**Background**

A company that builds driving and flight training cabins needs a six-axis Stewart motion platform to carry them. It wants 60 a year. The cabins go into ordinary training halls, where trainees step in from a low stage. The platform's maker is a small machine builder with its own machine shop.

**Goals**

- Carry 500 kg, with its centre of gravity up to 500 mm above the deck.
- From mid position, one motion at a time: heave ±75 mm, surge and sway ±125 mm, roll and pitch ±14°, yaw ±24°.
- Heave at 0.2 m/s through mid travel, and accelerate at 0.5 g in any direction, heave included.
- Run 8,000 hours, about four years of single shifts.
- If the supply fails, hold the load and come to rest without metal striking metal.
- Let one leg be exchanged with the deck propped and the other five left in place.

**Constraints**

- Cabins bolt down with six M12 bolts, in two rows 820 mm apart, at 560 mm pitch along each row.
- The deck's top, at its lowest, is no more than 850 mm above the floor.
- At rest, without its supply cables, the platform fits a floor area of 1.4 × 1.5 m. It is anchored to concrete with M12 bolts.
- Mass up to 350 kg without the control cabinet, for the halls' hoists.
- Supply: 220 V single phase, 6 kW for the motors. The cabinet stands apart and is a separate job.
- Indoor use, with dust from carpets and shoes. People stay behind a fence with a switched gate.
- Production cost up to EUR 9,000 without the cabinet.
- Tooling made for this product may cost EUR 5,000 in all. The maker's boring mill takes work up to 1.4 × 1.5 m.

**Design reasoning**

## What the motions ask of a leg

I put the lower joint centres 466 mm from the middle and the upper ones 298 mm, in pairs 120 mm apart. With the deck at 856 mm each leg is 687 mm long. From there:

- 75 mm of heave changes a leg by about 75 × 0.89 = 67 mm.
- 125 mm of surge stretches the worst leg to √(439² + 611²) = 752 mm, 65 mm more.
- 14° of roll lifts a joint 298 × sin 14° = 72 mm, about 64 mm along the leg.

A stroke of 150 mm, 75 each way, covers all three.

The moving mass is about 610 kg. With the deck level at 805 mm, each leg carries 610 × 9.81 / (6 × 0.872) = 1.1 kN. I estimate 3.3 kN in the worst pose and 7.4 kN while accelerating. Both figures need testing.

## Choices that shape the machine

| Question | Taken | Weighed against it | Why it loses |
|---|---|---|---|
| Actuator | Electric ball screw leg | Motor with crank and link | 7.4 kN on an 85 mm crank is 629 N m. A motor with 9.5 N m peak needs a low-play reducer of 66:1, six times over |
| Motor position | Folded back beside the leg, on a belt | In line with the screw | Motor and shaft (207 mm) replace belt case and plate (69 mm). The leg grows 138 mm and the lowest deck rises to 926 mm; the limit is 850 |
| Leg ends | Hooke joints | Rod ends | The upper joint swings up to 38°; an ordinary rod end tilts about 15° |
| Frames | Welded tube | 20 mm steel plates | Plates of the same outlines weigh about 415 kg alone; the limit is 350 |

The motors face outward, where their plugs stay clear of the deck. The motor's flank stands 60 mm from the screw axis and the barrel's 32.5 mm, which leaves room for a belt-tensioning bolt.

## Thrust from a 1 kW motor

Six 1 kW motors use up the 6 kW. Each gives 3.2 N m lasting and 9.5 N m peak at 3000 rpm. Through a 1:1 belt and a 5 mm lead at 85 %:

- lasting thrust is 3.2 × 2π / 0.005 × 0.85 = 3.4 kN, against 3.3 kN;
- peak thrust is 10 kN, against 7.4 kN;
- speed is 3000 × 5 / 60 = 250 mm/s.

A 10 mm lead would halve the lasting thrust to 1.7 kN, too little for the worst pose. A rolled 20 × 5 screw suits the cost aim, since a ground one adds accuracy that a training cabin doesn't need.

Two angular contact bearings, back to back, take the thrust. The rod is 32 mm outside and 22 inside. Taken over the whole 762 mm leg, it would buckle only at π² × 210,000 × 39,970 / 762² = 143 kN. The screw is thinner, but even a 15 mm core over the 250 mm from its bearings to the nut's far end holds π² × 210,000 × 2,485 / 250² = 82 kN.

## The turn that two Hooke joints leave out

Two Hooke joints don't let a leg twist, yet the motions ask for up to 28°. So the piston has no key and turns in the barrel with the rod. The turn changes the leg's length by 28/360 × 5 = 0.4 mm, which the controller takes off.

Grease must reach the nut through one hole in the barrel and one in the piston. A disc between rod and clevis, ground to suit each leg, brings the two into line at the greasing position. That costs bench time.

## One joint, twelve times

All twelve joints are alike but for their forks. At 720 a year, one foundry pattern serves them all and saves welding and straightening. The housing draws with 1.5° of draft and has 2.5 mm of stock on its sole and cap face.

An overhung shaft runs in two 32006 tapered bearings. In a 9 kN hard stop, taken to the middle of the front bearing, the moment is 9 × 80.5 = 725 N m. On the 30 mm journal that is 725,000 / 2,650 = 273 MPa. Quenched and tempered 42CrMo4 of this size yields at 650 MPa, so it carries a single hard stop. Fatigue is another matter: the 7.4 kN of ordinary acceleration puts 7,400 × 72 / 2,650 = 201 MPa on the journal's 1 mm fillet, before the notch is counted. That has to be worked out before release, and if it falls short, the journal and its bearings must grow. A 16 mm cross pin turns in needle bearings in the fork's ears.

## Frames that carry overhung feet

The cabin's bolt pattern leads to a deck of 910 × 1220 mm. The base is 1200 × 1280 mm. Both fit the boring mill whole, so the joint pads are faced and reamed after welding, and welding distortion doesn't reach the joints.

The top's tubes are 60 mm deep and the base's 40. At 40 mm the top's welds would see a stress range of 36 MPa, against 27 allowed under people.

Base tubes have 3 mm walls. The top's side rails, lengthwise beams, rungs, struts, stubs and ties have 4 mm. The two side pads have arms along the long struts, so that no weld crosses a strut where it bends most.

## Materials and processes

| Pieces | Material | Process and what it asks |
|---|---|---|
| Frame tubes | S235 | Sawn; square or mitred ends |
| Pads | S235 | Laser cut; 1 mm stock for facing |
| Joint housing | Ductile iron | Sand cast, then bored in one set-up |
| Joint shaft | 42CrMo4 | Turned, milled, ground |
| Cross pin | 100Cr6 | Turned, induction hardened, ground |
| Lower fork, rod clevis | C45 | Milled; ears bored in line |
| Belt housing, motor plate | 6061-T6 | Milled from two sides |
| Bearing block, front cap | 6061-T6 | Turned from square bar |
| Piston | 6061-T6 | Turned and milled |
| Barrel | 6063-T6 | Stock cylinder extrusion, sawn and bored; no die to pay for |
| Rod | C45 tube | Turned, ground, hard chromed |
| Buffer | TPU | Moulded; draft and a flat parting face |

Motors, screws, belts, pulleys, bearings, seals, switches, plugs and the junction box are bought.

## Stopping a leg

A ball screw runs back under load, so each motor has a 4 N m brake: 4 × 2π / 0.005 = 5 kN at the rod. But the brake holds through the belt, and if that breaks, the leg runs down under the trainee. Each screw needs its own brake, closed as soon as screw and motor turn apart; its size, and the length it adds to the leg, have to be worked out. The drive slows the leg from 250 to 50 mm/s over the last 40 mm. A magnetic switch trips 1 mm past the range, and a polyurethane buffer waits 3 mm past it.

The brake takes 30 ms to close. I estimate that the worst leg then stops 5 mm into its buffer with 9 kN. This depends on the slow zone, which must be set and tested in every drive.

## Cables

Power and encoder cables leave each plug upward, loop down with slack and run over the base to the cabinet. Twelve switch leads meet in a box on the centre beam, and one trunk cable leaves it. An earth strap joins the base to the top.

## Building and servicing

1. Weld, machine and paint the frames; press in the dowels.
2. Build the joints and bolt six to the base.
3. Build each leg from the bearing block: screw, piston, rod, barrel, cap, then motor and belt.
4. Pin the legs to the base, and the upper joints to the legs.
5. With the legs run in, hang the top over them and set it on its four props before anyone reaches under it. Run out one leg at a time until its foot takes its dowels, then bolt it. Leave the hoist hooked on until all six are bolted.

The props come with the machine, sawn from the top's 60 × 30 × 4 strut tube, 705 mm long as drawn. Each stands on a base end rail, under the end of a top side rail and outside the cabin's bolt. While a leg is out, the other five keep the deck from swaying off them.

A leg comes out once its cables are undone and its two cross pins drawn outward. A belt change also needs the leg on the bench, which is the price of a closed belt case.

## Check against the brief

| Target | Verdict |
|---|---|
| 500 kg | Drives: 3.4 kN lasting against an estimated 3.3 as drawn. The longer legs that the screw brakes bring raise that; to be estimated anew and tested |
| Motion ranges | Met as drawn: heave 83 up and 86 down, surge 141, sway 153 mm; roll and pitch 16° about the upper joints' level, yaw 27°. The longer legs that the screw brakes bring need the same sums |
| Heave at 0.2 m/s | Met in mid travel: 250 / 0.89 = 281 mm/s; slower in the last 40 mm of a leg |
| 0.5 g in any direction | To be tested. With heave included, the top's welds would see 36 MPa in 40 mm tubes. The 60 mm ones have 1.7 times the section modulus, but 5 % more load and 11 % more lever from the joints: about 36 × 1.05 × 1.11 / 1.7 = 25 MPa. The limit is 37, divided by 1.35 under people, so 27 MPa. With so little to spare, each weld is to be worked out again |
| 8,000 h | To be tested; thrust bearings estimated at 8,600 h as drawn. The longer legs that the screw brakes bring cut that, and 2.5 % more load would take it under 8,000; to be estimated anew. The ball screws bear the same thrust, and their life is still to be worked out from the maker's load rating. The joint shafts' fatigue is still to be worked out too |
| Supply failure | Brakes hold 5 kN against an estimated 3.3; holding and soft stop both to be tested |
| Exchange of one leg | Met: four props hold the deck, and two drawn cross pins free the leg while the other five stay pinned |
| Cabin bolts | Met: 820 mm between rows, 560 mm pitch |
| Lowest deck | Open: 770 mm as drawn. The screw brakes raise it, by 80 mm at most if it is to stay within 850; to be worked out |
| Floor area, anchors | Met: 1200 × 1280 mm, with six 14 mm anchor holes |
| Mass | Estimated at 295 kg without the screw brakes, which leaves 55 kg for them; to be weighed with them |
| Supply | To be tested: 220 V, but 6 × 1 kW at the shafts would draw more than 6 kW with losses. So the motion computer adds up what the six drives draw, and slows any motion that would take them over 6 kW together. Steady heave at 0.2 m/s takes only 610 × 9.81 × 0.2 = 1.2 kW at the deck |
| Dust | Rod wiper and sealed bearings fitted; to be tested |
| Fence | Not in the model: its gate switch belongs in the stop circuit of the cabinet, which is a separate job |
| Tooling and cost | Not costed; quotes have to stay within EUR 9,000 a machine and EUR 5,000 of tooling. One joint pattern, one small buffer mould, stock profile, sawn tube and rolled screws serve them |

The model that follows still lacks the brakes on the screws. Please don't release it for building until they are in, the top's welds have been worked out again and the joint shafts' fatigue has been settled, since the trainees' safety hangs on all three.

design.py (build123d, millimetres) builds the pieces and their assembly, and ends with product, the parts list, where each made piece names the folder of its shop programs. Its other words: bodies: what moves as one, the first standing still; joins: how the copies of a body hold; joints: a tree, each at 0 in the pose drawn; stops: copies that meet at the end of a range; loops: pins that close a linkage; couples: gears, screws, belts and cables; cables: drawn only; order: each copy with the way it comes from, and how far; show: about six seconds of the product at work; carries: the load of its use; yearly: how many are made in a year; spec: the ratings, loads, sizes and flows of such a product; drives: what moves each axis; tools: tool points with their payload. Part 1 of 3:

FILE: design.py
"""Six-axis electric Stewart motion platform, 500 kg: two welded tube frames, six fold-back servo cylinders, twelve Hooke joints."""
import math
from collections import namedtuple

from build123d import *


# ---------------------------------------------------------------- layout, with the deck level
HEIGHT = 805
LOWER_RADIUS, UPPER_RADIUS, PAIR_HALF = 466, 298, 60  # joint centres: out from the middle, and to each side of a pair
LOWER_ANGLES = (270, 30, 150)
UPPER_ANGLES = (210, 330, 90)
STROKE_IN, STROKE_OUT = 30, 120  # the controller's range of each leg, from this pose
STROKE = STROKE_IN + STROKE_OUT

# ---------------------------------------------------------------- frames
TUBE_DEPTH, TOP_DEPTH, TUBE_R = 40, 60, 5  # the top's tubes are deeper, to spare its welds
TUBE_WALL, HEAVY_WALL = 3, 4  # the heavier in the top's side rails, beams, rungs and struts, which carry the pads
RAIL, SPOKE, RUNG, STRUT = 80, 60, 40, 30  # tube widths
END_PLATE = 3
FRAME_HOLE = 14  # for M12 bolts: six anchor the base, six hold the payload
BOLT_SLEEVE_D = 20  # keeps a bolt from crushing the tube; welded in and ground flush
BASE_X, BASE_Y = 600, 640  # half sizes
BASE_HOLE_X, CROSS_BEAM_Y = 484, 400
DIAGONAL_Y, SPOKE_Y, BRACE_Y = 190, 315, -281  # where each leaves the side rail
TIE_PLACE = 168  # from the radial line
TOP_X, TOP_Y = 455, 610  # half sizes
TOP_HOLE_X, TOP_HOLE_Y = 410, 560
BEAM_X, TOP_CROSS_Y, TOP_STUB_X = 95, 126, 260
RUNG_YS = (-370, 326, 464)
LONG_STRUT_Y, SHORT_STRUT_Y, CORNER_STRUT_Y = 25, -225, -498
PAD_WIDTH, PAD_R = 216, 3
PAD_ARM_WIDTH, PAD_ARM_REACH, PAD_ARM_BLEND, PAD_ARM_R = 45, 260, 60, 8  # arms under the long strut, as far as rail and rung
LOWER_PAD, UPPER_PAD, PAD_STOCK = 14, 11, 1  # as faced after welding, and what that takes off the plate
EARTH_X = 0  # earth screw between the two feet

# ---------------------------------------------------------------- Hooke joint: x from the cross pin outward, z away from the foot
AXIS_HEIGHT = 60
FOOT_FROM, FOOT_TO, FOOT_WIDTH, FOOT_THICK, FOOT_R = -15, 165, 96, 10, 6
FOOT_PITCH, FOOT_OUTER_X = 33, 150
FOOT_INNER_X = 32  # clear of the fork, for a straight driver
FOOT_HOLES = [(FOOT_OUTER_X, k * FOOT_PITCH) for k in (-1, 0, 1)] + [(FOOT_INNER_X, k * FOOT_PITCH) for k in (-1, 1)]
FOOT_DOWEL_XS, FOOT_DOWEL_D, FOOT_DOWEL_LENGTH, FOOT_DOWEL_PROUD = (10, 120), 8, 16, 6  # the first sets the joint's centre, the second, in a slot, its axis
SPOT_D, SPOT_DEPTH = 18, 1.5  # screw seats in the cast foot
CROWN_R, CROWN_X, HEEL_X, TOE_X, TOE_Z = 43, 80, 63, 130, -41
BOSS_R, BOSS_X = 37, 61
DRAFT, CAST_STOCK, CAST_EDGE, BOSS_BLEND, FOOT_BLEND = 1.5, 2.5, 2, 3.5, 3
INSTEP = FOOT_THICK + SPOT_DEPTH - AXIS_HEIGHT  # the foot's top
JOURNAL_D, TAPER_D, TAPER_W, CUP_W = 30, 55, 17, 13  # tapered roller bearing 32006
COLLAR_D, JOINT_SEAL_D, JOINT_SEAL_W, SEAL_GAP = 38, 52, 7, 1  # the seal's bore also clears the bearing's cage
LIP_D, LIP_W = 40, 3
SPACER_W, SPACER_BORE = 7, 48
SEAL_X = BOSS_X + LIP_W
BEARING_X = SEAL_X + JOINT_SEAL_W + SEAL_GAP
SPACER_X = BEARING_X + TAPER_W
GREASE_X = SPACER_X + SPACER_W / 2
CUP_X, CAP_X = SPACER_X - CUP_W, SPACER_X + SPACER_W + CUP_W  # the cups lie between the housing's shoulder and the cap
SLEEVE_X = SPACER_X + SPACER_W + TAPER_W
FACE_X = CAP_X + 5
CAP_D, CAP_BOSS_D, CAP_PCD, CAP_FLANGE, CAP_LENGTH = 80, 62, 70, 10, 14  # lengths from the face that bears on the cup
CAP_BOSS_R = 3
CAP_GAP = 0.5  # under the flange, so that the cap clamps the cups at any of their tolerances
CAP_SPIGOT, CAP_SEAL = FACE_X - CAP_X + CAP_GAP, SLEEVE_X - CAP_X + SEAL_GAP + JOINT_SEAL_W
SLEEVE_W = 12
NUT_X = SLEEVE_X + SLEEVE_W
LOCK_THREAD, LOCK_NUT_D, LOCK_NUT_W = 25, 38, 7  # KM5, M25 x 1.5
SHAFT_END, FINE_PITCH, RELIEF_W = 141, 1.5, 3.15
SHAFT_RELIEF = NUT_X - 3.5
JOURNAL_R = 1  # at the collar: the most that the cone's corner clears
EYE_R, EYE_WIDTH, EYE_TIP, EYE_NECK, EYE_FLAT = 22, 20, 21, 36, 46
PIN_D, PIN_LENGTH, PIN_PLAY, PIN_END_PLAY = 16, 50, 0.03, 0.2
PIN_SCREW_D, PIN_SCREW_LENGTH, PIN_SCREW_TIP, PIN_SEAT_D = 8, 16, 2, 6  # ISO 4027: its cone point locks the pin in a countersink
NEEDLE_D, NEEDLE_W = 22, 14  # drawn cup needle bearing HK1614 RS, its seal toward the eye
NEEDLE_OVER = 0.045  # a drawn cup comes oversize, and takes its size from the bore it is pressed into
EAR_R, EAR_GAP, EAR_OUT, THROAT, THROAT_R = 22, 22, 27, 48, 7.5
PIN_CAP_D, PIN_CAP_T, PIN_CAP_PCD = 42, 4, 32
PIN_CAP_SPIGOT = EAR_OUT - (PIN_LENGTH + PIN_END_PLAY) / 2  # its face takes the pin's end
M4_DEPTH, M6_DEPTH = 9, 12  # of the tapped holes
SLIP, TIGHT = 0.05, 0.015  # play of a spigot in its register; interference of a bearing's ring on its journal or in its seat

# ---------------------------------------------------------------- cylinder: z along the leg from the lower pin, x toward the motor
FORK_TOP, FORK_FLANGE, FORK_X, FORK_Y = 69, 10, 35, 38
FORK_HOLES = [(x, y) for x in (-28, 28) for y in (-31, 31)]
FORK_PILOT_D, FORK_PILOT = 30, 3
CASE_FROM, CASE_TO, CASE_WIDTH, CASE_R, CASE_HEIGHT = -35, 160, 110, 2, 59
CASE_FLOOR, ROOM_R_SCREW, ROOM_R_MOTOR = 18, 29, 36
CASE_HOLES = [(x, y) for x in (-20, 45, 105) for y in (-46, 46)]
CASE_SINK = 8
DOWELS, DOWEL_D, DOWEL_LENGTH, DOWEL_DEPTH = [(10, 46), (88, -47)], 5, 12, 8
DOWEL_FIT = 0.03  # tight in the piece that keeps a dowel, free in the one that comes off
DOWEL_TIGHT, DOWEL_FREE = DOWEL_D - DOWEL_FIT, DOWEL_D + DOWEL_FIT
FOOT_DOWEL_TIGHT, FOOT_DOWEL_FREE = FOOT_DOWEL_D - DOWEL_FIT, FOOT_DOWEL_D + DOWEL_FIT
BELT_PORT, BELT_PORT_THREAD, BELT_PLUG_D, BELT_PLUG_HEAD, BELT_PLUG_LENGTH = (55, -15), 32, 37, 4, 11  # in the floor, under the belt's free run
PLATE_Z, PLATE_T = FORK_TOP + CASE_HEIGHT, 10
PLATE_SINK = 6.5
BLOCK_Z, BLOCK_HEIGHT = PLATE_Z + PLATE_T, 48
BARREL_Z, BARREL_LENGTH = BLOCK_Z + BLOCK_HEIGHT, 267
FRONT_Z = BARREL_Z + BARREL_LENGTH
SQUARE, SQUARE_R, BORE, PORT_PITCH = 65, 5, 50, 46.5  # ISO 15552, bore 50
PORTS = [(x * PORT_PITCH / 2, y * PORT_PITCH / 2) for x in (-1, 1) for y in (-1, 1)]
PORT_D, PORT_THREAD = 5, 18
SLOT_X, SLOT_MOUTH, SLOT_WIDTH, SLOT_LIP, SLOT_DEPTH = 16, 4, 5.4, 1, 4.5
FLUTE_X, MIDDLE_FLUTE_X, FLUTE_WIDTH, FLUTE_DEPTH = 24, 9, 2.4, 1
AIRWAY_WIDTH, AIRWAY_TO = 8.6, 27.5  # a groove along the bore lets the air pass the piston
REGISTER_D, SPIGOT = 56, 7
STOP_T, STOP_RIM, STOP_BORE, STOP_FOOT_D, STOP_TOP_D = 22, 3, 40, 52.5, 51  # polyurethane buffer, 95 Shore A: about 1.8 kN a mm, solid at 13
OVERTRAVEL = 3  # from each end of the range to its buffer
GROOVE_D, GROOVE_W, GROOVE_LAND = 52.8, 2.65, 2.2  # for an O-ring 52 x 2
GREASE_PLUG_Z = 284
GREASE_STROKE = 30  # of all six legs, for greasing
BREATHER_Z = 230
BLOCK_PILOT_D, BLOCK_PILOT, BLOCK_CLEAR_D = 48, 3, 35
THRUST_BORE, THRUST_D, THRUST_W, THRUST_Z = 15, 42, 13, 140  # angular contact bearing 7302 B
RING_Z = THRUST_Z + 2 * THRUST_W
RING_THREAD, RING_NOSE, RING_HOLE, RING_PIN_PCD = 45, 5, 22, 32
RING_LENGTH = BARREL_Z + SPIGOT - RING_Z  # flush with the spigot: a flat pin spanner lies on it, and so does the buffer
SCREW_SEAL_D, SCREW_SEAL_W, RING_POCKET = 35, 7, 10
SCREW_COLLAR_W = 13  # inner ring IR 15 x 20 x 13, the seal's track
SCREW_D, LEAD, SCREW_TOP, SCREW_END_D = 20, 5, 440, 12
SCREW_FLATS, SCREW_TAIL = 10, 8  # under the pulley, to hold the screw against its lock nut
SCREW_NUT_D, SCREW_NUT_W = 30, 14  # it stands 9 out of the block, for a hook spanner
TIP_D, TIP_W = 21.7, 12
BALL_NUT_D, BALL_NUT_BODY, BALL_NUT_THREAD, BALL_NUT_NOSE = 38, 37, 35, 15
PISTON_D, NECK_D = 49, 37  # the neck passes through the upper buffer
PISTON_BODY = BARREL_LENGTH - 2 * (SPIGOT + STOP_T + OVERTRAVEL) - STROKE  # between the faces that meet the buffers
PISTON_Z = BARREL_Z + SPIGOT + STOP_T + OVERTRAVEL + STROKE_IN
NUT_SEAT, NUT_POCKET, ROD_SEAT, PISTON_LENGTH = 33, 50, 54, 72  # from the piston's lower face
NUT_LOCK_Z, NUT_GREASE_D, NUT_GREASE_W = 28, 41, 4  # set screw on the ball nut; groove that leads grease round to the nut's lube hole
PISTON_FLATS, PISTON_FLATS_Z, FLATS_W = 46, 25, 12  # for a spanner
STRIP_ZS, STRIP_W, STRIP_ROOT, STRIP_D = (18, 38), 6, 46.8, 49.8
MAGNET_Z, MAGNET_W, MAGNET_ROOT = 10, 6, 43
ROD_D, ROD_PLAY, ROD_BORE, ROD_THREAD, ROD_THREAD_LENGTH = 32, 0.08, 22, 30, 21  # bore and thread
ROD_FLATS = 27  # for a spanner, just under the clevis; they never reach the wiper
ROD_Z = PISTON_Z + ROD_SEAT
FRONT_SQUARE, FRONT_HEIGHT, FRONT_BOSS_D, NOTCH_Z, NOTCH_R = 29, 35, 46, 17, 7
BUSH_D, BUSH_LENGTH, BUSH_LAND, ROD_CLEAR_D = 38, 20, 2, 33  # sintered bush ISO 2795
BUSH_TIGHT, BUSH_CLOSES = 0.08, 0.05  # its interference, and what that takes off its bore
WIPER_D, WIPER_W = 40, 5
CLEVIS_BASE, CLEVIS_LOCK = 70, 6  # from the upper pin; its set screw, from that face
CLEVIS_DEPTH, CLEVIS_RELIEF, CLEVIS_GAP = 19, 5.5, 1  # the rod's end bears on the clocking disc in the floor of the thread, and its shoulder stays clear
DISC_D, DISC_T, DISC_PILOT, DISC_STOCK = 28, 2, 4, 0.4  # the disc is ground to suit, within that stock each way: half a turn of the clevis
# Each drive reads its absolute encoder and slows its leg over the last 40 of the range, from 250 to 50 mm/s at a steady rate; a leg that is faster trips it.
# A switch opens 5 before the magnet is under it (2.8 mT), which is 1 past the range, and trips the drive too.
# On the brakes alone, with 30 ms to close and 500 kg 500 over the deck running the screws back, the worst leg then halts 8 past the range, 5 into its buffer,
# with 9 kN on that and 33 of the front taper bearing's static 44 kN. Without the slowing, two legs at full speed under a tilted deck halt 12 past it, with 16 kN.
# With the six legs at either end in any mix, the deck clears the motors' plugs by 53, by 42 on the buffers, and by 10 with all six squeezed 8 or 9.
SWITCH_LENGTH, SWITCH_REACH, SWITCH_MARGIN = 26, 5, 1
SWITCH_ZS = [PISTON_Z + MAGNET_Z + MAGNET_W / 2 + way * (end + SWITCH_MARGIN + SWITCH_REACH) for way, end in ((-1, STROKE_IN), (1, STROKE_OUT))]

# ---------------------------------------------------------------- motor and belt
CENTRES = 105
MOTOR_SQUARE, MOTOR_FLANGE, MOTOR_BODY, MOTOR_LENGTH, ENCODER_D = 90, 10, 127, 167, 76
MOTOR_GROOVES, ENCODER_RIBS, ENCODER_RIB_PITCH = (18, 21.5, 25), 23, 12  # to each side of a face; round the cap, in degrees
BRAKE_LENGTH, SHOULDER_SCREW = 26, (40, 22)
TERMINAL_COVER = [(34, 62, 122, 2), (20, 96, 116, 5)]  # two steps on the outer face: width, from, to, proud
MOTOR_PILOT_D, MOTOR_PCD, MOTOR_SHAFT_D, MOTOR_SHAFT = 80, 100, 16, 40  # 90 mm servo flange
MOTOR_HOLE = MOTOR_PCD / 2 * math.cos(math.radians(45))
MOTOR_HOLES = [(x * MOTOR_HOLE, y * MOTOR_HOLE) for x in (-1, 1) for y in (-1, 1)]
SLACKEN, TIGHTEN = 3, 1  # the motor's travel in its slots
JACK_Y, JACK_Z, JACK_LENGTH, JACK_HEAD, JACK_DEPTH = 13, 152, 30, 4, 10  # a bolt, backed out of the bearing block, pushes the motor away to tension the belt
NUT_BAR_WIDTH, NUT_BAR_T, RELIEF_R, RELIEF_DEPTH = 14, 6, 10, 8
TEETH, BELT_PITCH, BELT_WIDTH, BELT_BACK, TOOTH_HEIGHT = 26, 5, 20, 1.5, 1.2  # AT5
PULLEY_R, PULLEY_FLANGE_D, PULLEY_WIDTH, PULLEY_Z = 20.1, 46, 25, 97
DRIVE_KEY_LENGTH = 20
Plug = namedtuple("Plug", "z seat thread nut elbow reach rise boot cable")
POWER = Plug(z=79, seat=48, thread=22, nut=28, elbow=24, reach=66, rise=32, boot=30, cable=10)
SIGNAL = Plug(z=149, seat=41, thread=16, nut=22, elbow=18, reach=50, rise=37, boot=28, cable=5)
SOCKET_LENGTH = 14

# ---------------------------------------------------------------- junction box
BOX_Y, BOX_WIDTH, BOX_LENGTH, BOX_HEIGHT, LID_HEIGHT = 5, 90, 160, 52, 13
BOX_WALL, BOX_BOSS, BOX_FIX, BOSS_THREAD = 3, 6, 69, 7.5
RIVET_NUT_D, RIVET_NUT_LENGTH, RIVET_NUT_SHANK = 7, 11.5, 5  # M5, in the centre beam
LID_HOLES = [(x, y) for x in (-37, 37) for y in (-72, 72)]
GLAND_Y, GLAND_Z, TRUNK_Y = 20, 32, -44
BOARD_WIDTH, BOARD_LENGTH, BOARD_T, BOARD_R = 66, 122, 1.6, 2
BOARD_HOLES = [(x, y) for x in (-28, 28) for y in (-56, 56)]
SOCKETS = [(x, 48 - 14 * k) for x in (-14, 14) for k in range(6)]
TRUNK_SOCKET = (0, TRUNK_Y)
BOARD_Z = BOX_WALL + BOX_BOSS
MOUNT_PLACES, FRONT_MOUNT_Y, TIE_HEIGHT = (150, 290), -230, 7.5  # cable tie mounts, along each spoke and on the centre beam
CABINET_X, CABINET_Y, CABINET_PITCH = 1020, -560, 30  # where the plugs for the cabinet lie

FOOTED = (Align.CENTER, Align.CENTER, Align.MIN)
HUNG = (Align.CENTER, Align.CENTER, Align.MAX)


# ================================================================ places
def polar(angle, radius, aside=0, z=0):
    return Vector(radius, aside, z).rotate(Axis.Z, angle)


def quarters(pcd):
    """Four points on a circle, at 45 degrees to the axes."""
    return [tuple(polar(angle, pcd / 2))[:2] for angle in (45, 135, 225, 315)]


class Joint:
    """One Hooke joint: the places of its housing, its shaft and the fork that hangs on it. side: the free end of its pin."""

    def __init__(self, centre, angle, normal, other_end, side):
        self.centre, self.axis, self.normal, self.side = centre, polar(angle, 1), Vector(0, 0, normal), side
        self.leg = (other_end - centre).normalized()
        self.pin = self.leg.cross(self.axis).normalized()
        self.housing = Plane(centre, self.axis, self.normal).location
        self.shaft = Plane(centre, self.axis, self.axis.cross(self.pin)).location
        self.fork = Plane(centre, self.pin.cross(self.leg), self.leg).location


LOWER_Z = TUBE_DEPTH + LOWER_PAD + AXIS_HEIGHT
UPPER_Z = HEIGHT - TOP_DEPTH - UPPER_PAD - AXIS_HEIGHT
LEGS = [(angle, side) for angle in LOWER_ANGLES for side in (-1, 1)]
ENDS = [(polar(angle, LOWER_RADIUS, side * PAIR_HALF, LOWER_Z), polar(angle + 60 * side, UPPER_RADIUS, -side * PAIR_HALF, UPPER_Z)) for angle, side in LEGS]
LOWER = [Joint(low, angle, 1, high, side) for (angle, side), (low, high) in zip(LEGS, ENDS)]
UPPER = [Joint(high, angle + 60 * side, -1, low, side) for (angle, side), (low, high) in zip(LEGS, ENDS)]
JOINTS = LOWER + UPPER
LEG_LENGTH = (ENDS[0][1] - ENDS[0][0]).length
ROD_LENGTH = LEG_LENGTH - CLEVIS_BASE + CLEVIS_DEPTH - DISC_T - ROD_Z

Member = namedtuple("Member", "width start heading length mitres wall")


def member(width, start, heading, x=None, y=None, mitres=(0, 0), wall=TUBE_WALL):
    """A tube whose centre line runs from start, at that heading, as far as x or y."""
    way = polar(heading, 1)
    return Member(width, start, heading, (x - start[0]) / way.X if x is not None else (y - start[1]) / way.Y, mitres, wall)


def tie(width, outer, inner, place):
    """A tube square between two that run at 60 degrees, so far from the radial line."""
    across = [Vector(*m.start).dot(polar(30, 1)) for m in (outer, inner)]
    start = polar(30, across[0] + outer.width / 2, -place)
    return Member(width, (start.X, start.Y), 30, across[1] - across[0] - (outer.width + inner.width) / 2, (0, 0), outer.wall)


BASE_IN_X, BASE_IN_Y, TOP_IN_X, TOP_IN_Y = BASE_X - RAIL, BASE_Y - RAIL, TOP_X - RAIL, TOP_Y - RAIL
BASE_END_RAIL = member(RAIL, (END_PLATE - BASE_X, RAIL / 2 - BASE_Y), 0, x=BASE_X - END_PLATE)
BASE_SIDE_RAIL = member(RAIL, (RAIL / 2 - BASE_X, -BASE_IN_Y), 90, y=BASE_IN_Y)
BASE_CROSS_BEAM = member(RAIL, (-BASE_IN_X, CROSS_BEAM_Y), 0, x=BASE_IN_X)
BASE_CENTRE_BEAM = member(RAIL, (0, -BASE_IN_Y), 90, y=CROSS_BEAM_Y - RAIL / 2)
BASE_STUB = member(RAIL, (0, CROSS_BEAM_Y + RAIL / 2), 90, y=BASE_IN_Y)
BASE_DIAGONAL = member(RAIL, (-BASE_IN_X, DIAGONAL_Y), -60, y=-BASE_IN_Y, mitres=(-60, 30))
BASE_SPOKE = member(SPOKE, (-BASE_IN_X, SPOKE_Y), -30, x=-RAIL / 2, mitres=(-30, -30))
BASE_BRACE = member(RUNG, (-BASE_IN_X, BRACE_Y), -60, y=-BASE_IN_Y, mitres=(-60, 30))
BASE_TIE = tie(RUNG, BASE_BRACE, BASE_DIAGONAL, TIE_PLACE)
BOX_FIXINGS = [BOX_Y + way * BOX_FIX - (BASE_CENTRE_BEAM.length / 2 - BASE_IN_Y) for way in (-1, 1)]  # along the centre beam
TOP_SIDE_RAIL = member(RAIL, (RAIL / 2 - TOP_X, END_PLATE - TOP_Y), 90, y=TOP_Y - END_PLATE, wall=HEAVY_WALL)
TOP_END_RAIL = member(RAIL, (-TOP_IN_X, RAIL / 2 - TOP_Y), 0, x=TOP_IN_X)
TOP_BEAM = member(RAIL, (-BEAM_X, -TOP_IN_Y), 90, y=TOP_IN_Y, wall=HEAVY_WALL)
TOP_CROSS_BEAM = member(RAIL, (-TOP_IN_X, TOP_CROSS_Y), 0, x=-BEAM_X - RAIL / 2)
TOP_SIDE_RUNG = member(RUNG, (-TOP_IN_X, 0), 0, x=-BEAM_X - RAIL / 2, wall=HEAVY_WALL)
TOP_MIDDLE_RUNG = member(RUNG, (RAIL / 2 - BEAM_X, 0), 0, x=BEAM_X - RAIL / 2, wall=HEAVY_WALL)
TOP_STUB = member(RUNG, (-TOP_STUB_X, RUNG_YS[2] + RUNG / 2), 90, y=TOP_IN_Y, wall=HEAVY_WALL)
TOP_LONG_STRUT = member(RUNG, (-TOP_IN_X, LONG_STRUT_Y), -60, y=RUNG_YS[0] + RUNG / 2, mitres=(-60, 30), wall=HEAVY_WALL)
TOP_SHORT_STRUT = member(STRUT, (-TOP_IN_X, SHORT_STRUT_Y), -60, y=RUNG_YS[0] + RUNG / 2, mitres=(-60, 30), wall=HEAVY_WALL)
TOP_CORNER_STRUT = member(STRUT, (-TOP_IN_X, CORNER_STRUT_Y), 60, y=RUNG_YS[0] - RUNG / 2, mitres=(60, -30), wall=HEAVY_WALL)
TOP_TIE = tie(STRUT, TOP_SHORT_STRUT, TOP_LONG_STRUT, 0)
BASE_RAIL_HOLES, SIDE_RAIL_HOLES = [(way * BASE_HOLE_X, 0) for way in (-1, 1)], [(0, 0)]
TOP_RAIL_HOLES = [(k * TOP_HOLE_Y, TOP_HOLE_X - TOP_X + RAIL / 2) for k in (-1, 0, 1)]
PAD_HOLES = [(x, y + side * PAIR_HALF) for side in (-1, 1) for x, y in FOOT_HOLES]
PAD_DOWELS = [(x, side * PAIR_HALF) for side in (-1, 1) for x in FOOT_DOWEL_XS]
PAD_ARM_X = FOOT_FROM + PAD_ARM_WIDTH
PLAIN_PAD = [(FOOT_TO, PAD_WIDTH / 2, PAD_R), (FOOT_FROM, PAD_WIDTH / 2, PAD_R)]  # half outlines: corners with their radii
ARMED_PAD = [PLAIN_PAD[0], (PAD_ARM_X, PAD_WIDTH / 2, PAD_ARM_BLEND), (PAD_ARM_X, PAD_ARM_REACH, PAD_ARM_R), (FOOT_FROM, PAD_ARM_REACH, PAD_ARM_R)]


# ================================================================ sketches
def eased(corners):
    """The points of a half section, from corners (diameter, z) or (diameter, z, chamfer)."""
    points = []
    for k, corner in enumerate(corners):
        if len(corner) == 2:
            points.append(corner)
            continue
        for other in (corners[k - 1], corners[(k + 1) % len(corners)]):
            way = Vector((other[0] - corner[0]) / 2, other[1] - corner[1]).normalized() * corner[2]
            points.append((corner[0] + 2 * way.X, corner[1] + way.Y))
    return points


def half_section(corners):
    """To be revolved about Z. It starts inside at the low end, and runs out, up and back in."""
    with BuildSketch(Plane.XZ) as section:
        with BuildLine():
            Polyline([(d / 2, z) for d, z in eased(corners)], close=True)
        make_face()
    return section.sketch


def ring_corners(bore, outside, length, edge=0.3, bore_edge=0.3):
    return [(bore, 0, bore_edge), (outside, 0, edge), (outside, length, edge), (bore, length, bore_edge)]


def groove(root, z, width):
    return half_section([(root, z), (root + 20, z), (root + 20, z + width), (root, z + width)])


def turned(corners):
    with BuildPart() as piece:
        revolve(half_section(corners))
    return piece.part


def relief_d(thread, pitch=FINE_PITCH):
    return round(thread - 1.6 * pitch, 1)


# ================================================================ frames
def tube(cut, holes=(), riveted=(), depth=TUBE_DEPTH):
    """Rectangular tube along X, sawn to its mitres."""
    start, end = (math.tan(math.radians(m)) * cut.width for m in cut.mitres)
    half = cut.length / 2
    with BuildPart() as piece:
        with BuildSketch(Plane.YZ):
            RectangleRounded(cut.width, depth, TUBE_R)
            RectangleRounded(cut.width - 2 * cut.wall, depth - 2 * cut.wall, TUBE_R - cut.wall, mode=Mode.SUBTRACT)
        extrude(amount=half + 2 * cut.width, both=True)
        with BuildSketch():
            Polygon((-half - start, -cut.width), (half - end, -cut.width), (half + end, cut.width), (-half + start, cut.width), align=None)
        extrude(amount=depth, both=True, mode=Mode.INTERSECT)
        if holes:
            with Locations(*holes):
                Hole(BOLT_SLEEVE_D / 2)
        if riveted:
            with Locations(*[(x, 0, depth / 2) for x in riveted]):
                Hole(RIVET_NUT_D / 2, 2 * TUBE_WALL)
    return piece.part


def make_base_end_rail():
    return tube(BASE_END_RAIL, BASE_RAIL_HOLES)


def make_base_side_rail():
    return tube(BASE_SIDE_RAIL, SIDE_RAIL_HOLES)


def make_base_cross_beam():
    return tube(BASE_CROSS_BEAM)


def make_base_centre_beam():
    return tube(BASE_CENTRE_BEAM, riveted=BOX_FIXINGS)


def make_base_stub():
    return tube(BASE_STUB)


def make_base_diagonal():
    return tube(BASE_DIAGONAL)


def make_base_spoke():
    return tube(BASE_SPOKE)


def make_base_brace():
    return tube(BASE_BRACE)


def make_base_tie():
    return tube(BASE_TIE)


def make_top_side_rail():
    return tube(TOP_SIDE_RAIL, TOP_RAIL_HOLES, depth=TOP_DEPTH)


def make_top_end_rail():
    return tube(TOP_END_RAIL, depth=TOP_DEPTH)


def make_top_beam():
    return tube(TOP_BEAM, depth=TOP_DEPTH)


def make_top_cross_beam():
    return tube(TOP_CROSS_BEAM, depth=TOP_DEPTH)


def make_top_side_rung():
    return tube(TOP_SIDE_RUNG, depth=TOP_DEPTH)


def make_top_middle_rung():
    return tube(TOP_MIDDLE_RUNG, depth=TOP_DEPTH)


def make_top_stub():
    return tube(TOP_STUB, depth=TOP_DEPTH)


def make_top_long_strut():
    return tube(TOP_LONG_STRUT, depth=TOP_DEPTH)


def make_top_short_strut():
    return tube(TOP_SHORT_STRUT, depth=TOP_DEPTH)


def make_top_corner_strut():
    return tube(TOP_CORNER_STRUT, depth=TOP_DEPTH)


def make_top_tie():
    return tube(TOP_TIE, depth=TOP_DEPTH)


def cover_plate(depth):
    with BuildPart() as plate:
        with BuildSketch():
            RectangleRounded(RAIL, depth, TUBE_R)
        extrude(amount=END_PLATE)
    return plate.part


def make_end_plate():
    return cover_plate(TUBE_DEPTH)


def make_top_end_plate():
    return cover_plate(TOP_DEPTH)


def bolt_tube(depth):
    with BuildPart() as sleeve:
        Cylinder(BOLT_SLEEVE_D / 2, depth)
        Hole(FRAME_HOLE / 2)
    return sleeve.part


def make_bolt_sleeve():
    return bolt_tube(TUBE_DEPTH)


def make_top_bolt_sleeve():
    return bolt_tube(TOP_DEPTH)


def pad_corners(half):
    return half + [(x, -y, radius) for x, y, radius in reversed(half)]


def pad(thickness, half):
    """The plate under a pair of joints, reamed for their dowels, tapped M8 for their feet and M6 for an earth lug."""
    with BuildPart() as plate:
        with BuildSketch() as outline:
            Polygon(*[(x, y) for x, y, radius in pad_corners(half)], align=None)
            for x, y, radius in pad_corners(half):
                fillet(outline.vertices().sort_by_distance((x, y, 0))[0], radius)
        extrude(amount=thickness)
        with Locations(*PAD_HOLES):
            Hole(8 / 2)
        with Locations(*PAD_DOWELS):
            Hole(FOOT_DOWEL_TIGHT / 2)
        with Locations((EARTH_X, 0)):
            Hole(6 / 2)
    return plate.part


def make_lower_pad():
    return pad(LOWER_PAD, PLAIN_PAD)


def make_upper_pad():
    """One at each side. Its arms are welded along the long strut and end on rail and rung, so that no weld crosses the strut where it bends most."""
    return pad(UPPER_PAD, ARMED_PAD)


def make_upper_rear_pad():
    return pad(UPPER_PAD, PLAIN_PAD)


# ================================================================ Hooke joint
SOLE = -AXIS_HEIGHT - CAST_STOCK  # as cast
CUP_FIT, NEEDLE_FIT = TAPER_D - TIGHT, NEEDLE_D - TIGHT  # N7
JOURNAL_FIT = JOURNAL_D - 0.015  # g6: the load turns with the shaft, so the cones slide on by hand and the nuts set them
PIN_FIT, EYE_BORE = PIN_D - 0.01, PIN_D  # h6, as the needles' race, in H7
FOOT_DOWEL_DEPTH = FOOT_DOWEL_PROUD + 1.5
FOOT_SLOT = [(FOOT_DOWEL_XS[1] + way, 0) for way in (-1, 1)]


def arch(radius):
    """A round crown whose flanks run down to the sole with the draft."""
    touch = polar(DRAFT, radius)
    spread = touch.X + (touch.Y - SOLE) * math.tan(math.radians(DRAFT))
    with BuildSketch(Plane.YZ) as outline:
        with BuildLine():
            ThreePointArc((touch.X, touch.Y), (0, radius), (-touch.X, touch.Y))
            Polyline((-touch.X, touch.Y), (-spread, SOLE), (spread, SOLE), (touch.X, touch.Y))
        make_face()
    return outline.sketch


def housing_casting():
    """The joint housing as it leaves the sand, with stock on the sole and on the cap's face. It draws along Z."""
    face, lean = FACE_X + CAST_STOCK, math.tan(math.radians(DRAFT))
    with BuildPart() as boss:
        extrude(arch(BOSS_R), amount=FACE_X, dir=(1, 0, 0))
        split(bisect_by=Plane((BOSS_X, 0, 0), z_dir=(1, 0, -lean)))
    with BuildPart() as casting:
        extrude(arch(CROWN_R), amount=FOOT_TO, dir=(1, 0, 0))
        with BuildSketch(Plane.XZ) as side:
            Polygon((HEEL_X, SOLE), (TOE_X, SOLE), (TOE_X, INSTEP), (face + (CROWN_R - TOE_Z) * lean, TOE_Z), (face, CROWN_R + 1), (CROWN_X, CROWN_R + 1), align=None)
            fillet(side.vertices().group_by(Axis.Y)[2], BOSS_BLEND)
        extrude(amount=FOOT_WIDTH, both=True, mode=Mode.INTERSECT)
        fillet(casting.edges().filter_by(GeomType.ELLIPSE).sort_by(Axis.X)[0], CAST_EDGE)
        add(boss.part)
        fillet(casting.edges(Select.NEW).sort_by(Axis.Z)[-1], BOSS_BLEND)
        with BuildSketch(Plane.XY.offset(SOLE)):
            with Locations(((FOOT_FROM + FOOT_TO) / 2, 0)):
                RectangleRounded(FOOT_TO - FOOT_FROM, FOOT_WIDTH, FOOT_R)
        extrude(amount=INSTEP - SOLE, taper=DRAFT)
        fillet(casting.faces().filter_by(Plane.XY).sort_by(Axis.Z)[-1].inner_wires()[0].edges(), FOOT_BLEND)
    return casting.part


HOUSING_BORE = [(0, 0), (LIP_D, 0), (LIP_D, SEAL_X), (JOINT_SEAL_D, SEAL_X), (JOINT_SEAL_D, CUP_X), (CUP_FIT, CUP_X), (CUP_FIT, FACE_X - 0.5), (CUP_FIT + 1, FACE_X), (0, FACE_X)]


def make_joint_housing():
    with BuildPart() as housing:
        add(housing_casting())
        split(bisect_by=Plane.XY.offset(-AXIS_HEIGHT))
        with Locations((FACE_X, 0, TOE_Z)):
            Box(TOE_X - FACE_X, FOOT_WIDTH, 2 * FOOT_WIDTH, align=(Align.MIN, Align.CENTER, Align.MIN), mode=Mode.SUBTRACT)
        with Locations(Pos(BOSS_X - 2, 0, 0) * Rot(0, 90, 0)):
            add(turned([(d, max(z - BOSS_X + 2, 0)) for d, z in HOUSING_BORE]), mode=Mode.SUBTRACT)
        with Locations(Plane.YZ.offset(FACE_X)):
            with Locations(*quarters(CAP_PCD)):
                Cylinder(4 / 2, M4_DEPTH + 2, align=HUNG, mode=Mode.SUBTRACT)
                Cylinder(3.3 / 2, M4_DEPTH + 5, align=HUNG, mode=Mode.SUBTRACT)
        with Locations(*[(x, y, INSTEP) for x, y in FOOT_HOLES]):
            CounterBoreHole(9 / 2, SPOT_D / 2, SPOT_DEPTH, FOOT_THICK + 2)
        with Locations(*[Pos(GREASE_X, 0, 0) * Rot(angle, 0, 0) for angle in (-90, 0, 90)]):
            Cylinder(6 / 2, CROWN_R + 2, align=FOOTED, mode=Mode.SUBTRACT)
        with BuildSketch(Plane.XY.offset(-AXIS_HEIGHT)):
            with Locations((FOOT_DOWEL_XS[0], 0)):
                Circle(FOOT_DOWEL_FREE / 2)
            SlotCenterPoint((FOOT_DOWEL_XS[1], 0), FOOT_SLOT[0], FOOT_DOWEL_FREE)
        extrude(amount=FOOT_DOWEL_DEPTH, mode=Mode.SUBTRACT)
        chamfer(housing.edges(Select.LAST).group_by(Axis.Z)[0], 0.5)
    return housing.part


EYE_TIP_D = 2 * math.sqrt(EYE_R**2 - EYE_TIP**2)
SHAFT = [(0, 0), (2 * EYE_R, 0), (2 * EYE_R, EYE_NECK), (COLLAR_D, EYE_FLAT), (COLLAR_D, BEARING_X, 0.5), (JOURNAL_FIT, BEARING_X),
         (JOURNAL_FIT, SHAFT_RELIEF, 1), (relief_d(LOCK_THREAD), SHAFT_RELIEF), (relief_d(LOCK_THREAD), SHAFT_RELIEF + RELIEF_W), (LOCK_THREAD, SHAFT_RELIEF + RELIEF_W),
         (LOCK_THREAD, SHAFT_END, 1.2), (0, SHAFT_END)]


def make_joint_shaft():
    """Along Z from the cross pin. The ball at its end is flatted to an eye."""
    with BuildPart() as shaft:
        revolve(half_section(SHAFT))
        fillet(shaft.edges().filter_by(GeomType.CIRCLE).filter_by_position(Axis.Z, BEARING_X, BEARING_X).sort_by(SortBy.RADIUS)[0], JOURNAL_R)
        with BuildSketch(Plane.XZ):
            with BuildLine():
                RadiusArc((EYE_TIP_D / 2, -EYE_TIP), (EYE_R, 0), -EYE_R)
                Polyline((EYE_R, 0), (0, 0), (0, -EYE_TIP), (EYE_TIP_D / 2, -EYE_TIP))
            make_face()
        revolve()
        with Locations(*[(0, way * (EYE_WIDTH / 2 + EYE_R), EYE_FLAT) for way in (-1, 1)]):
            Box(3 * EYE_R, 2 * EYE_R, 2 * EYE_FLAT, align=HUNG, mode=Mode.SUBTRACT)
        with Locations(Plane.XZ.offset(EYE_WIDTH / 2), Plane.ZX.offset(EYE_WIDTH / 2)):
            Cylinder(EYE_BORE / 2, EYE_WIDTH, align=HUNG, mode=Mode.SUBTRACT)
            Cone(EYE_BORE / 2, EYE_BORE / 2 + 0.5, 0.5, align=HUNG, mode=Mode.SUBTRACT)
        Cylinder(PIN_SCREW_D / 2, EYE_R, align=HUNG, mode=Mode.SUBTRACT)
    return shaft.part


JOINT_CAP = [(JOINT_SEAL_D, 0, 0.3), (CUP_FIT - SLIP, 0, 0.3), (CUP_FIT - SLIP, CAP_SPIGOT), (CAP_D, CAP_SPIGOT, 0.5), (CAP_D, CAP_FLANGE, 0.5),
             (CAP_BOSS_D, CAP_FLANGE), (CAP_BOSS_D, CAP_LENGTH), (LIP_D, CAP_LENGTH, 0.4), (LIP_D, CAP_SEAL), (JOINT_SEAL_D, CAP_SEAL)]


def make_joint_cap():
    with BuildPart() as cap:
        revolve(half_section(JOINT_CAP))
        fillet(cap.edges().filter_by(GeomType.CIRCLE).group_by(Axis.Z)[-1].sort_by(SortBy.RADIUS)[-1], CAP_BOSS_R)
        with Locations(*quarters(CAP_PCD)):
            Hole(4.5 / 2)
    return cap.part


CUP_SPACER = ring_corners(SPACER_BORE, TAPER_D - 2 * SLIP, SPACER_W)
SPACER_GROOVE = (TAPER_D - 3, (SPACER_W - GROOVE_W) / 2, GROOVE_W)  # leads the grease round to its hole


def make_cup_spacer():
    with BuildPart() as spacer:
        revolve(half_section(CUP_SPACER))
        revolve(groove(*SPACER_GROOVE), mode=Mode.SUBTRACT)
        with Locations(Pos(0, 0, SPACER_W / 2) * Rot(0, -90, 0)):
            Cylinder(2 / 2, TAPER_D, align=FOOTED, mode=Mode.SUBTRACT)
    return spacer.part


SEAL_SLEEVE = ring_corners(JOURNAL_D + 2 * SLIP, COLLAR_D, SLEEVE_W, edge=0.6)


def make_seal_sleeve():
    return turned(SEAL_SLEEVE)


CROSS_PIN = [(0, 0), (PIN_FIT, 0, 1), (PIN_FIT, PIN_LENGTH, 1), (0, PIN_LENGTH)]


def make_cross_pin():
    """Tapped M6 at its outer end for a puller: the next leg stands before the inner one. The seat for its set screw lies on the neutral axis."""
    with BuildPart() as pin:
        revolve(half_section(CROSS_PIN))
        with Locations((0, 0, PIN_LENGTH)):
            Cylinder(6 / 2, M6_DEPTH, align=HUNG, mode=Mode.SUBTRACT)
            Cylinder(5 / 2, M6_DEPTH + 4, align=HUNG, mode=Mode.SUBTRACT)
        with Locations(Pos(-PIN_FIT / 2, 0, PIN_LENGTH / 2) * Rot(0, -90, 0)):
            CounterSinkHole(PIN_SCREW_TIP / 2, PIN_SEAT_D / 2, PIN_SEAT_D / 2, 90)
    return pin.part


PIN_CAP = [(0, -PIN_CAP_SPIGOT), (NEEDLE_FIT - SLIP, -PIN_CAP_SPIGOT, 0.3), (NEEDLE_FIT - SLIP, 0), (PIN_CAP_D, 0, 0.3), (PIN_CAP_D, PIN_CAP_T, 0.8), (0, PIN_CAP_T)]


def make_pin_cap():
    with BuildPart() as cap:
        revolve(half_section(PIN_CAP))
        with Locations(*quarters(PIN_CAP_PCD)):
            Hole(4.5 / 2)
    return cap.part


def ear_outline(length):
    with BuildSketch(Plane.XZ) as outline:
        Circle(EAR_R)
        Rectangle(2 * EAR_R, length, align=(Align.CENTER, Align.MIN))
    return outline.sketch


def ears(length):
    """Two ears about the origin on a shank along +Z, bored in line for the needle bearings and tapped for their caps."""
    with BuildPart() as fork:
        extrude(ear_outline(length), amount=EAR_OUT, both=True)
        with BuildSketch(Plane.YZ):
            with Locations((0, THROAT)):
                RectangleRounded(EAR_GAP, 2 * THROAT, THROAT_R, align=(Align.CENTER, Align.MAX))
        extrude(amount=2 * EAR_R, both=True, mode=Mode.SUBTRACT)
        with Locations(Plane.XZ.offset(EAR_OUT), Plane.ZX.offset(EAR_OUT)):
            Cylinder(NEEDLE_FIT / 2, EAR_OUT, align=HUNG, mode=Mode.SUBTRACT)
            Cone(NEEDLE_FIT / 2, NEEDLE_FIT / 2 + 0.6, 0.6, align=HUNG, mode=Mode.SUBTRACT)
            with Locations(*quarters(PIN_CAP_PCD)):
                Cylinder(4 / 2, M4_DEPTH, align=HUNG, mode=Mode.SUBTRACT)
                Cylinder(3.3 / 2, M4_DEPTH + 3, align=HUNG, mode=Mode.SUBTRACT)
    return fork.part


FORK_PILOT_FIT = FORK_PILOT_D - SLIP


def make_lower_fork():
    with BuildPart() as fork:
        add(ears(FORK_TOP - FORK_FLANGE))
        with Locations((0, 0, FORK_TOP)):
            Box(2 * FORK_X, 2 * FORK_Y, FORK_FLANGE, align=HUNG)
            Cylinder(FORK_PILOT_FIT / 2, FORK_PILOT, align=FOOTED)
        chamfer(fork.edges().sort_by(Axis.Z)[-1], 0.5)
        with Locations(*[(x, y, FORK_TOP) for x, y in FORK_HOLES]):
            Cylinder(6.6 / 2, FORK_FLANGE, align=HUNG, mode=Mode.SUBTRACT)
    return fork.part


CLEVIS_FLOOR = CLEVIS_BASE - CLEVIS_DEPTH
CLEVIS_SOCKET = [(ROD_THREAD, CLEVIS_BASE, 0.4), (ROD_THREAD, CLEVIS_FLOOR + CLEVIS_RELIEF), (ROD_THREAD + 0.4, CLEVIS_FLOOR + CLEVIS_RELIEF), (ROD_THREAD + 0.4, CLEVIS_FLOOR), (0, CLEVIS_FLOOR)]


def make_rod_clevis():
    """It is screwed on the rod's end, down on the clocking disc, and locked by a set screw."""
    with BuildPart() as clevis:
        add(ears(CLEVIS_BASE))
        revolve(half_section([(0, CLEVIS_BASE + 1), (2 * EAR_R, CLEVIS_BASE + 1), (2 * EAR_R, CLEVIS_BASE), *CLEVIS_SOCKET]), mode=Mode.SUBTRACT)
        with Locations(Pos(0, 0, CLEVIS_BASE - CLEVIS_LOCK) * Rot(0, 90, 0)):
            Cylinder(5 / 2, EAR_R, align=FOOTED, mode=Mode.SUBTRACT)
    return clevis.part


# ================================================================ cylinder
def case_outline():
    with BuildSketch() as outline:
        with Locations(((CASE_FROM + CASE_TO) / 2, 0)):
            RectangleRounded(CASE_TO - CASE_FROM, CASE_WIDTH, CASE_R)
    return outline.sketch


def belt_room():
    lean = math.degrees(math.acos((ROOM_R_SCREW - ROOM_R_MOTOR) / CENTRES))
    small = [polar(way * lean, ROOM_R_SCREW) for way in (1, -1)]
    large = [polar(way * lean, ROOM_R_MOTOR) + (CENTRES, 0) for way in (1, -1)]
    with BuildSketch() as room:
        with BuildLine():
            ThreePointArc(small[0], (-ROOM_R_SCREW, 0), small[1])
            Line(small[1], large[1])
            ThreePointArc(large[1], (CENTRES + ROOM_R_MOTOR, 0), large[0])
            Line(large[0], small[0])
        make_face()
    return room.sketch


SLOT_CENTRE = CENTRES + (TIGHTEN - SLACKEN) / 2
DOWEL_SLOT = [tuple(Vector(DOWELS[1]) + (Vector(DOWELS[1]) - DOWELS[0]).normalized() * way)[:2] for way in (-1, 1)]  # the second dowel only clocks the plate
RELIEF_XS = [SLOT_CENTRE + way * MOTOR_HOLE for way in (-1, 1)]


def make_transfer_housing():
    with BuildPart() as case:
        extrude(case_outline(), amount=CASE_HEIGHT)
        extrude(belt_room().moved(Pos(0, 0, CASE_FLOOR)), amount=CASE_HEIGHT, dir=(0, 0, 1), mode=Mode.SUBTRACT)
        with BuildSketch(Plane.XY.offset(CASE_HEIGHT)):
            with Locations(*[(x, 0) for x in RELIEF_XS]):
                SlotCenterToCenter(2 * MOTOR_HOLE, 2 * RELIEF_R, rotation=90)
        extrude(amount=-RELIEF_DEPTH, mode=Mode.SUBTRACT)
        with Locations(*CASE_HOLES):
            Hole(6.6 / 2)
            Cylinder(11 / 2, CASE_SINK, align=FOOTED, mode=Mode.SUBTRACT)
        with BuildSketch(Plane.XY.offset(CASE_HEIGHT)):
            with Locations(DOWELS[0]):
                Circle(DOWEL_FREE / 2)
            SlotCenterPoint(DOWELS[1], DOWEL_SLOT[0], DOWEL_FREE)
        extrude(amount=-DOWEL_DEPTH, mode=Mode.SUBTRACT)
        with Locations(*FORK_HOLES):
            Cylinder(6 / 2, M6_DEPTH, align=FOOTED, mode=Mode.SUBTRACT)
            Cylinder(5 / 2, M6_DEPTH + 3, align=FOOTED, mode=Mode.SUBTRACT)
        Cylinder(FORK_PILOT_D / 2, FORK_PILOT + 0.5, align=FOOTED, mode=Mode.SUBTRACT)
        with Locations(BELT_PORT):
            Cylinder(BELT_PORT_THREAD / 2, CASE_FLOOR, align=FOOTED, mode=Mode.SUBTRACT)
    return case.part


def make_motor_plate():
    with BuildPart() as plate:
        extrude(case_outline(), amount=PLATE_T)
        with BuildSketch():
            Circle(BLOCK_PILOT_D / 2)
            with Locations((SLOT_CENTRE, 0)):
                SlotCenterToCenter(SLACKEN + TIGHTEN, MOTOR_PILOT_D + 0.2)
                with Locations(*MOTOR_HOLES):
                    SlotCenterToCenter(SLACKEN + TIGHTEN, 6.6)
        extrude(amount=PLATE_T, mode=Mode.SUBTRACT)
        with Locations(*PORTS):
            Hole(6.6 / 2)
            Cylinder(11 / 2, PLATE_SINK, align=FOOTED, mode=Mode.SUBTRACT)
        with Locations(*CASE_HOLES):
            Hole(6 / 2)
        with Locations(*DOWELS):
            Hole(DOWEL_TIGHT / 2)
    return plate.part


def make_nut_bar():
    with BuildPart() as bar:
        with BuildSketch():
            SlotCenterToCenter(2 * MOTOR_HOLE, NUT_BAR_WIDTH, rotation=90)
        extrude(amount=NUT_BAR_T)
        with Locations((0, -MOTOR_HOLE), (0, MOTOR_HOLE)):
            Hole(6 / 2)
    return bar.part


def square_outline():
    with BuildSketch() as outline:
        RectangleRounded(SQUARE, SQUARE, SQUARE_R)
    return outline.sketch


AROUND = 92  # clear of the square's corners
SPIGOT_D = REGISTER_D - SLIP
THRUST_SEAT, RING_SEAT = THRUST_Z - BLOCK_Z, RING_Z - BLOCK_Z
BEARING_BLOCK = [(BLOCK_CLEAR_D, -BLOCK_PILOT, 0.4), (BLOCK_PILOT_D - SLIP, -BLOCK_PILOT, 0.5), (BLOCK_PILOT_D - SLIP, 0), (AROUND, 0), (AROUND, BLOCK_HEIGHT),
                 (SPIGOT_D, BLOCK_HEIGHT), (SPIGOT_D, BLOCK_HEIGHT + SPIGOT, 0.6), (RING_THREAD, BLOCK_HEIGHT + SPIGOT, 0.4), (RING_THREAD, RING_SEAT + 4),
                 (RING_THREAD + 0.4, RING_SEAT + 4), (RING_THREAD + 0.4, RING_SEAT), (THRUST_D, RING_SEAT, 0.75), (THRUST_D, THRUST_SEAT), (BLOCK_CLEAR_D, THRUST_SEAT)]
BLOCK_GROOVE = (GROOVE_D, BLOCK_HEIGHT + SPIGOT - GROOVE_LAND - GROOVE_W, GROOVE_W)


def make_bearing_block():
    with BuildPart() as block:
        revolve(half_section(BEARING_BLOCK))
        extrude(square_outline(), amount=2 * BLOCK_HEIGHT, both=True, mode=Mode.INTERSECT)
        revolve(groove(*BLOCK_GROOVE), mode=Mode.SUBTRACT)
        with Locations(*PORTS):
            Hole(6.6 / 2)
        with Locations(Pos(SQUARE / 2, JACK_Y, JACK_Z - BLOCK_Z) * Rot(0, 90, 0)):
            Cylinder(6 / 2, JACK_DEPTH, align=HUNG, mode=Mode.SUBTRACT)
            Cylinder(5 / 2, JACK_DEPTH + 2, align=HUNG, mode=Mode.SUBTRACT)
    return block.part


BEARING_RING = [(SCREW_SEAL_D, 0, 0.4), (THRUST_D - 0.4, 0, 0.3), (THRUST_D - 0.4, RING_NOSE), (RING_THREAD, RING_NOSE, 1.2), (RING_THREAD, RING_LENGTH, 1.2),
                (RING_HOLE, RING_LENGTH, 0.4), (RING_HOLE, RING_POCKET), (SCREW_SEAL_D, RING_POCKET)]
RING_PINS, RING_PIN_D, RING_PIN_DEPTH = [(way * RING_PIN_PCD / 2, 0) for way in (-1, 1)], 4, 5  # for a pin spanner


def make_bearing_ring():
    with BuildPart() as ring:
        revolve(half_section(BEARING_RING))
        with Locations(*[(x, y, RING_LENGTH) for x, y in RING_PINS]):
            Hole(RING_PIN_D / 2, RING_PIN_DEPTH)
    return ring.part


FLUTE = [(-FLUTE_WIDTH / 2, 0), (-FLUTE_WIDTH / 4, FLUTE_DEPTH), (FLUTE_WIDTH / 4, FLUTE_DEPTH), (FLUTE_WIDTH / 2, 0)]

HALF_SLOT = [(SLOT_WIDTH / 2, SLOT_DEPTH), (SLOT_WIDTH / 2, SLOT_LIP), (SLOT_MOUTH / 2, SLOT_LIP), (SLOT_MOUTH / 2, 0)]
SLOT = [(-x, y) for x, y in reversed(HALF_SLOT)] + HALF_SLOT
FLANK, FLUTED = [(FLUTE_X, FLUTE), (SLOT_X, SLOT)], [(FLUTE_X, FLUTE), (MIDDLE_FLUTE_X, FLUTE)]


def barrel_section():
    """Switch slots and flutes in both flanks, four flutes toward the motor, and a plain back."""
    with BuildSketch() as section:
        add(square_outline())
        for angle, grooves in ((0, FLANK), (180, FLANK), (90, FLUTED)):
            with Locations(Rot(0, 0, angle)):
                for place, shape in grooves:
                    with Locations((-place, -SQUARE / 2), (place, -SQUARE / 2)):
                        Polygon(*reversed(shape), align=None, mode=Mode.SUBTRACT)
        Circle(BORE / 2, mode=Mode.SUBTRACT)
        Rectangle(AIRWAY_TO, AIRWAY_WIDTH, align=(Align.MIN, Align.CENTER), mode=Mode.SUBTRACT)
        with Locations(*PORTS):
            RegularPolygon(PORT_D / 2, 8, major_radius=False, mode=Mode.SUBTRACT)
    return section.sketch


def make_barrel():
    with BuildPart() as barrel:
        extrude(barrel_section(), amount=BARREL_LENGTH)
        with Locations(Pos(0, 0, BARREL_LENGTH), Rot(180, 0, 0)):
            Cylinder(REGISTER_D / 2, SPIGOT + STOP_T, align=HUNG, mode=Mode.SUBTRACT)
            Cone(REGISTER_D / 2, REGISTER_D / 2 + 0.6, 0.6, align=HUNG, mode=Mode.SUBTRACT)
            with Locations(*PORTS):
                Cylinder(6 / 2, PORT_THREAD, align=HUNG, mode=Mode.SUBTRACT)
        with Locations(Pos(0, 0, GREASE_PLUG_Z - BARREL_Z) * Rot(90, 0, 0), Pos(0, 0, BREATHER_Z - BARREL_Z) * Rot(0, 90, 0)):
            Cylinder(6 / 2, SQUARE, align=FOOTED, mode=Mode.SUBTRACT)
    return barrel.part


STOP_RING = [(STOP_BORE, 0), (REGISTER_D - 0.3, 0), (REGISTER_D - 0.3, STOP_RIM), (STOP_FOOT_D, STOP_RIM + 2), (STOP_TOP_D, STOP_T), (STOP_BORE + 0.4, STOP_T)]


def make_stop_ring():
    """The buffer. It lies on the spigot, under the shoulder of the barrel's register; its rim centres it, and its cone leaves it room to bulge."""
    return turned(STOP_RING)


BUSH_TOP = FRONT_HEIGHT - WIPER_W - BUSH_LAND
NECK_ROOM_D = BUSH_D + 1
FRONT_CAP = [(NECK_ROOM_D, -SPIGOT, 0.4), (SPIGOT_D, -SPIGOT, 0.6), (SPIGOT_D, 0), (AROUND, 0), (AROUND, FRONT_SQUARE), (FRONT_BOSS_D, FRONT_SQUARE),
             (FRONT_BOSS_D, FRONT_HEIGHT, 0.6), (WIPER_D, FRONT_HEIGHT, 0.4), (WIPER_D, FRONT_HEIGHT - WIPER_W), (ROD_CLEAR_D, FRONT_HEIGHT - WIPER_W),
             (ROD_CLEAR_D, BUSH_TOP), (BUSH_D, BUSH_TOP), (BUSH_D, BUSH_TOP - BUSH_LENGTH), (NECK_ROOM_D, BUSH_TOP - BUSH_LENGTH - 1)]
FRONT_GROOVE = (GROOVE_D, GROOVE_LAND - SPIGOT, GROOVE_W)
NOTCH_FROM = PORT_PITCH / 2 - NOTCH_R


def make_front_cap():
    with BuildPart() as cap:
        revolve(half_section(FRONT_CAP))
        extrude(square_outline(), amount=2 * FRONT_HEIGHT, both=True, mode=Mode.INTERSECT)
        revolve(groove(*FRONT_GROOVE), mode=Mode.SUBTRACT)
        with BuildSketch(Plane.XY.offset(NOTCH_Z)):
            with PolarLocations(0, 4):
                with Locations((NOTCH_FROM, NOTCH_FROM)):
                    RectangleRounded(SQUARE / 2, SQUARE / 2, NOTCH_R, align=(Align.MIN, Align.MIN))
        extrude(amount=FRONT_HEIGHT, mode=Mode.SUBTRACT)
        with Locations(*PORTS):
            Hole(6.6 / 2)
    return cap.part


# The grease gun's needle goes in through the barrel's plug hole and seats in the piston's port. With all six legs run out 30 from this pose
# the port lies under the hole: each leg's clocking disc sets the piston's angle to the clevis for that.
# The nut's close seat seals the groove on both sides, so the grease's one way on is the nut's lube hole.
NUT_ROOM_D, GREASE_PORT_Z = BALL_NUT_D + SLIP, GREASE_PLUG_Z - PISTON_Z - GREASE_STROKE
NUT_GREASE_Z, PISTON_PORT_D, PISTON_FUNNEL_D = GREASE_PORT_Z - NUT_GREASE_W / 2, 3, 6
ROD_VENT_Z = NUT_POCKET - 2
PISTON = [(NUT_ROOM_D, 0, 0.4), (PISTON_D, 0, 0.5), (PISTON_D, PISTON_BODY, 0.5), (NECK_D, PISTON_BODY), (NECK_D, PISTON_LENGTH, 0.5), (ROD_THREAD, PISTON_LENGTH, 0.4), (ROD_THREAD, ROD_SEAT + 4),
          (ROD_THREAD + 0.4, ROD_SEAT + 4), (ROD_THREAD + 0.4, ROD_SEAT), (ROD_BORE, ROD_SEAT), (ROD_BORE, NUT_POCKET), (BALL_NUT_THREAD + 0.4, NUT_POCKET),
          (BALL_NUT_THREAD + 0.4, NUT_POCKET - 4), (BALL_NUT_THREAD, NUT_POCKET - 4), (BALL_NUT_THREAD, NUT_SEAT), (NUT_ROOM_D, NUT_SEAT),
          (NUT_ROOM_D, NUT_GREASE_Z + NUT_GREASE_W), (NUT_GREASE_D, NUT_GREASE_Z + NUT_GREASE_W), (NUT_GREASE_D, NUT_GREASE_Z), (NUT_ROOM_D, NUT_GREASE_Z)]
PISTON_GROOVES = [(STRIP_ROOT, z, STRIP_W) for z in STRIP_ZS] + [(MAGNET_ROOT, MAGNET_Z, MAGNET_W)]


def flats(across, z, width):
    """What two spanner flats take off a piece that lies along Z."""
    with BuildPart() as waste:
        with Locations(*[(way * across, 0, z) for way in (-1, 1)]):
            Box(across, 2 * across, width, align=FOOTED)
    return waste.part


def make_piston():
    """It has no key: it turns in the barrel with the rod, which gives the leg the one turn that two Hooke joints leave out."""
    with BuildPart() as piston:
        revolve(half_section(PISTON))
        for sizes in PISTON_GROOVES:
            revolve(groove(*sizes), mode=Mode.SUBTRACT)
        add(flats(PISTON_FLATS, PISTON_FLATS_Z, FLATS_W), mode=Mode.SUBTRACT)
        with Locations(Pos(0, -PISTON_D / 2, GREASE_PORT_Z) * Rot(90, 0, 0)):
            CounterSinkHole(PISTON_PORT_D / 2, PISTON_FUNNEL_D / 2, PISTON_D / 2, 90)
        with Locations(Pos(0, -PISTON_D / 2, ROD_VENT_Z) * Rot(90, 0, 0)):
            Hole(PISTON_PORT_D / 2, PISTON_D / 2)
        with Locations(Pos(0, 0, NUT_LOCK_Z) * Rot(-90, 0, 0)):
            Cylinder(4 / 2, PISTON_D, align=FOOTED, mode=Mode.SUBTRACT)
    return piston.part


ROD_SHOULDER, ROD_RELIEF_D = ROD_LENGTH + DISC_T - CLEVIS_DEPTH - CLEVIS_GAP, relief_d(ROD_THREAD)
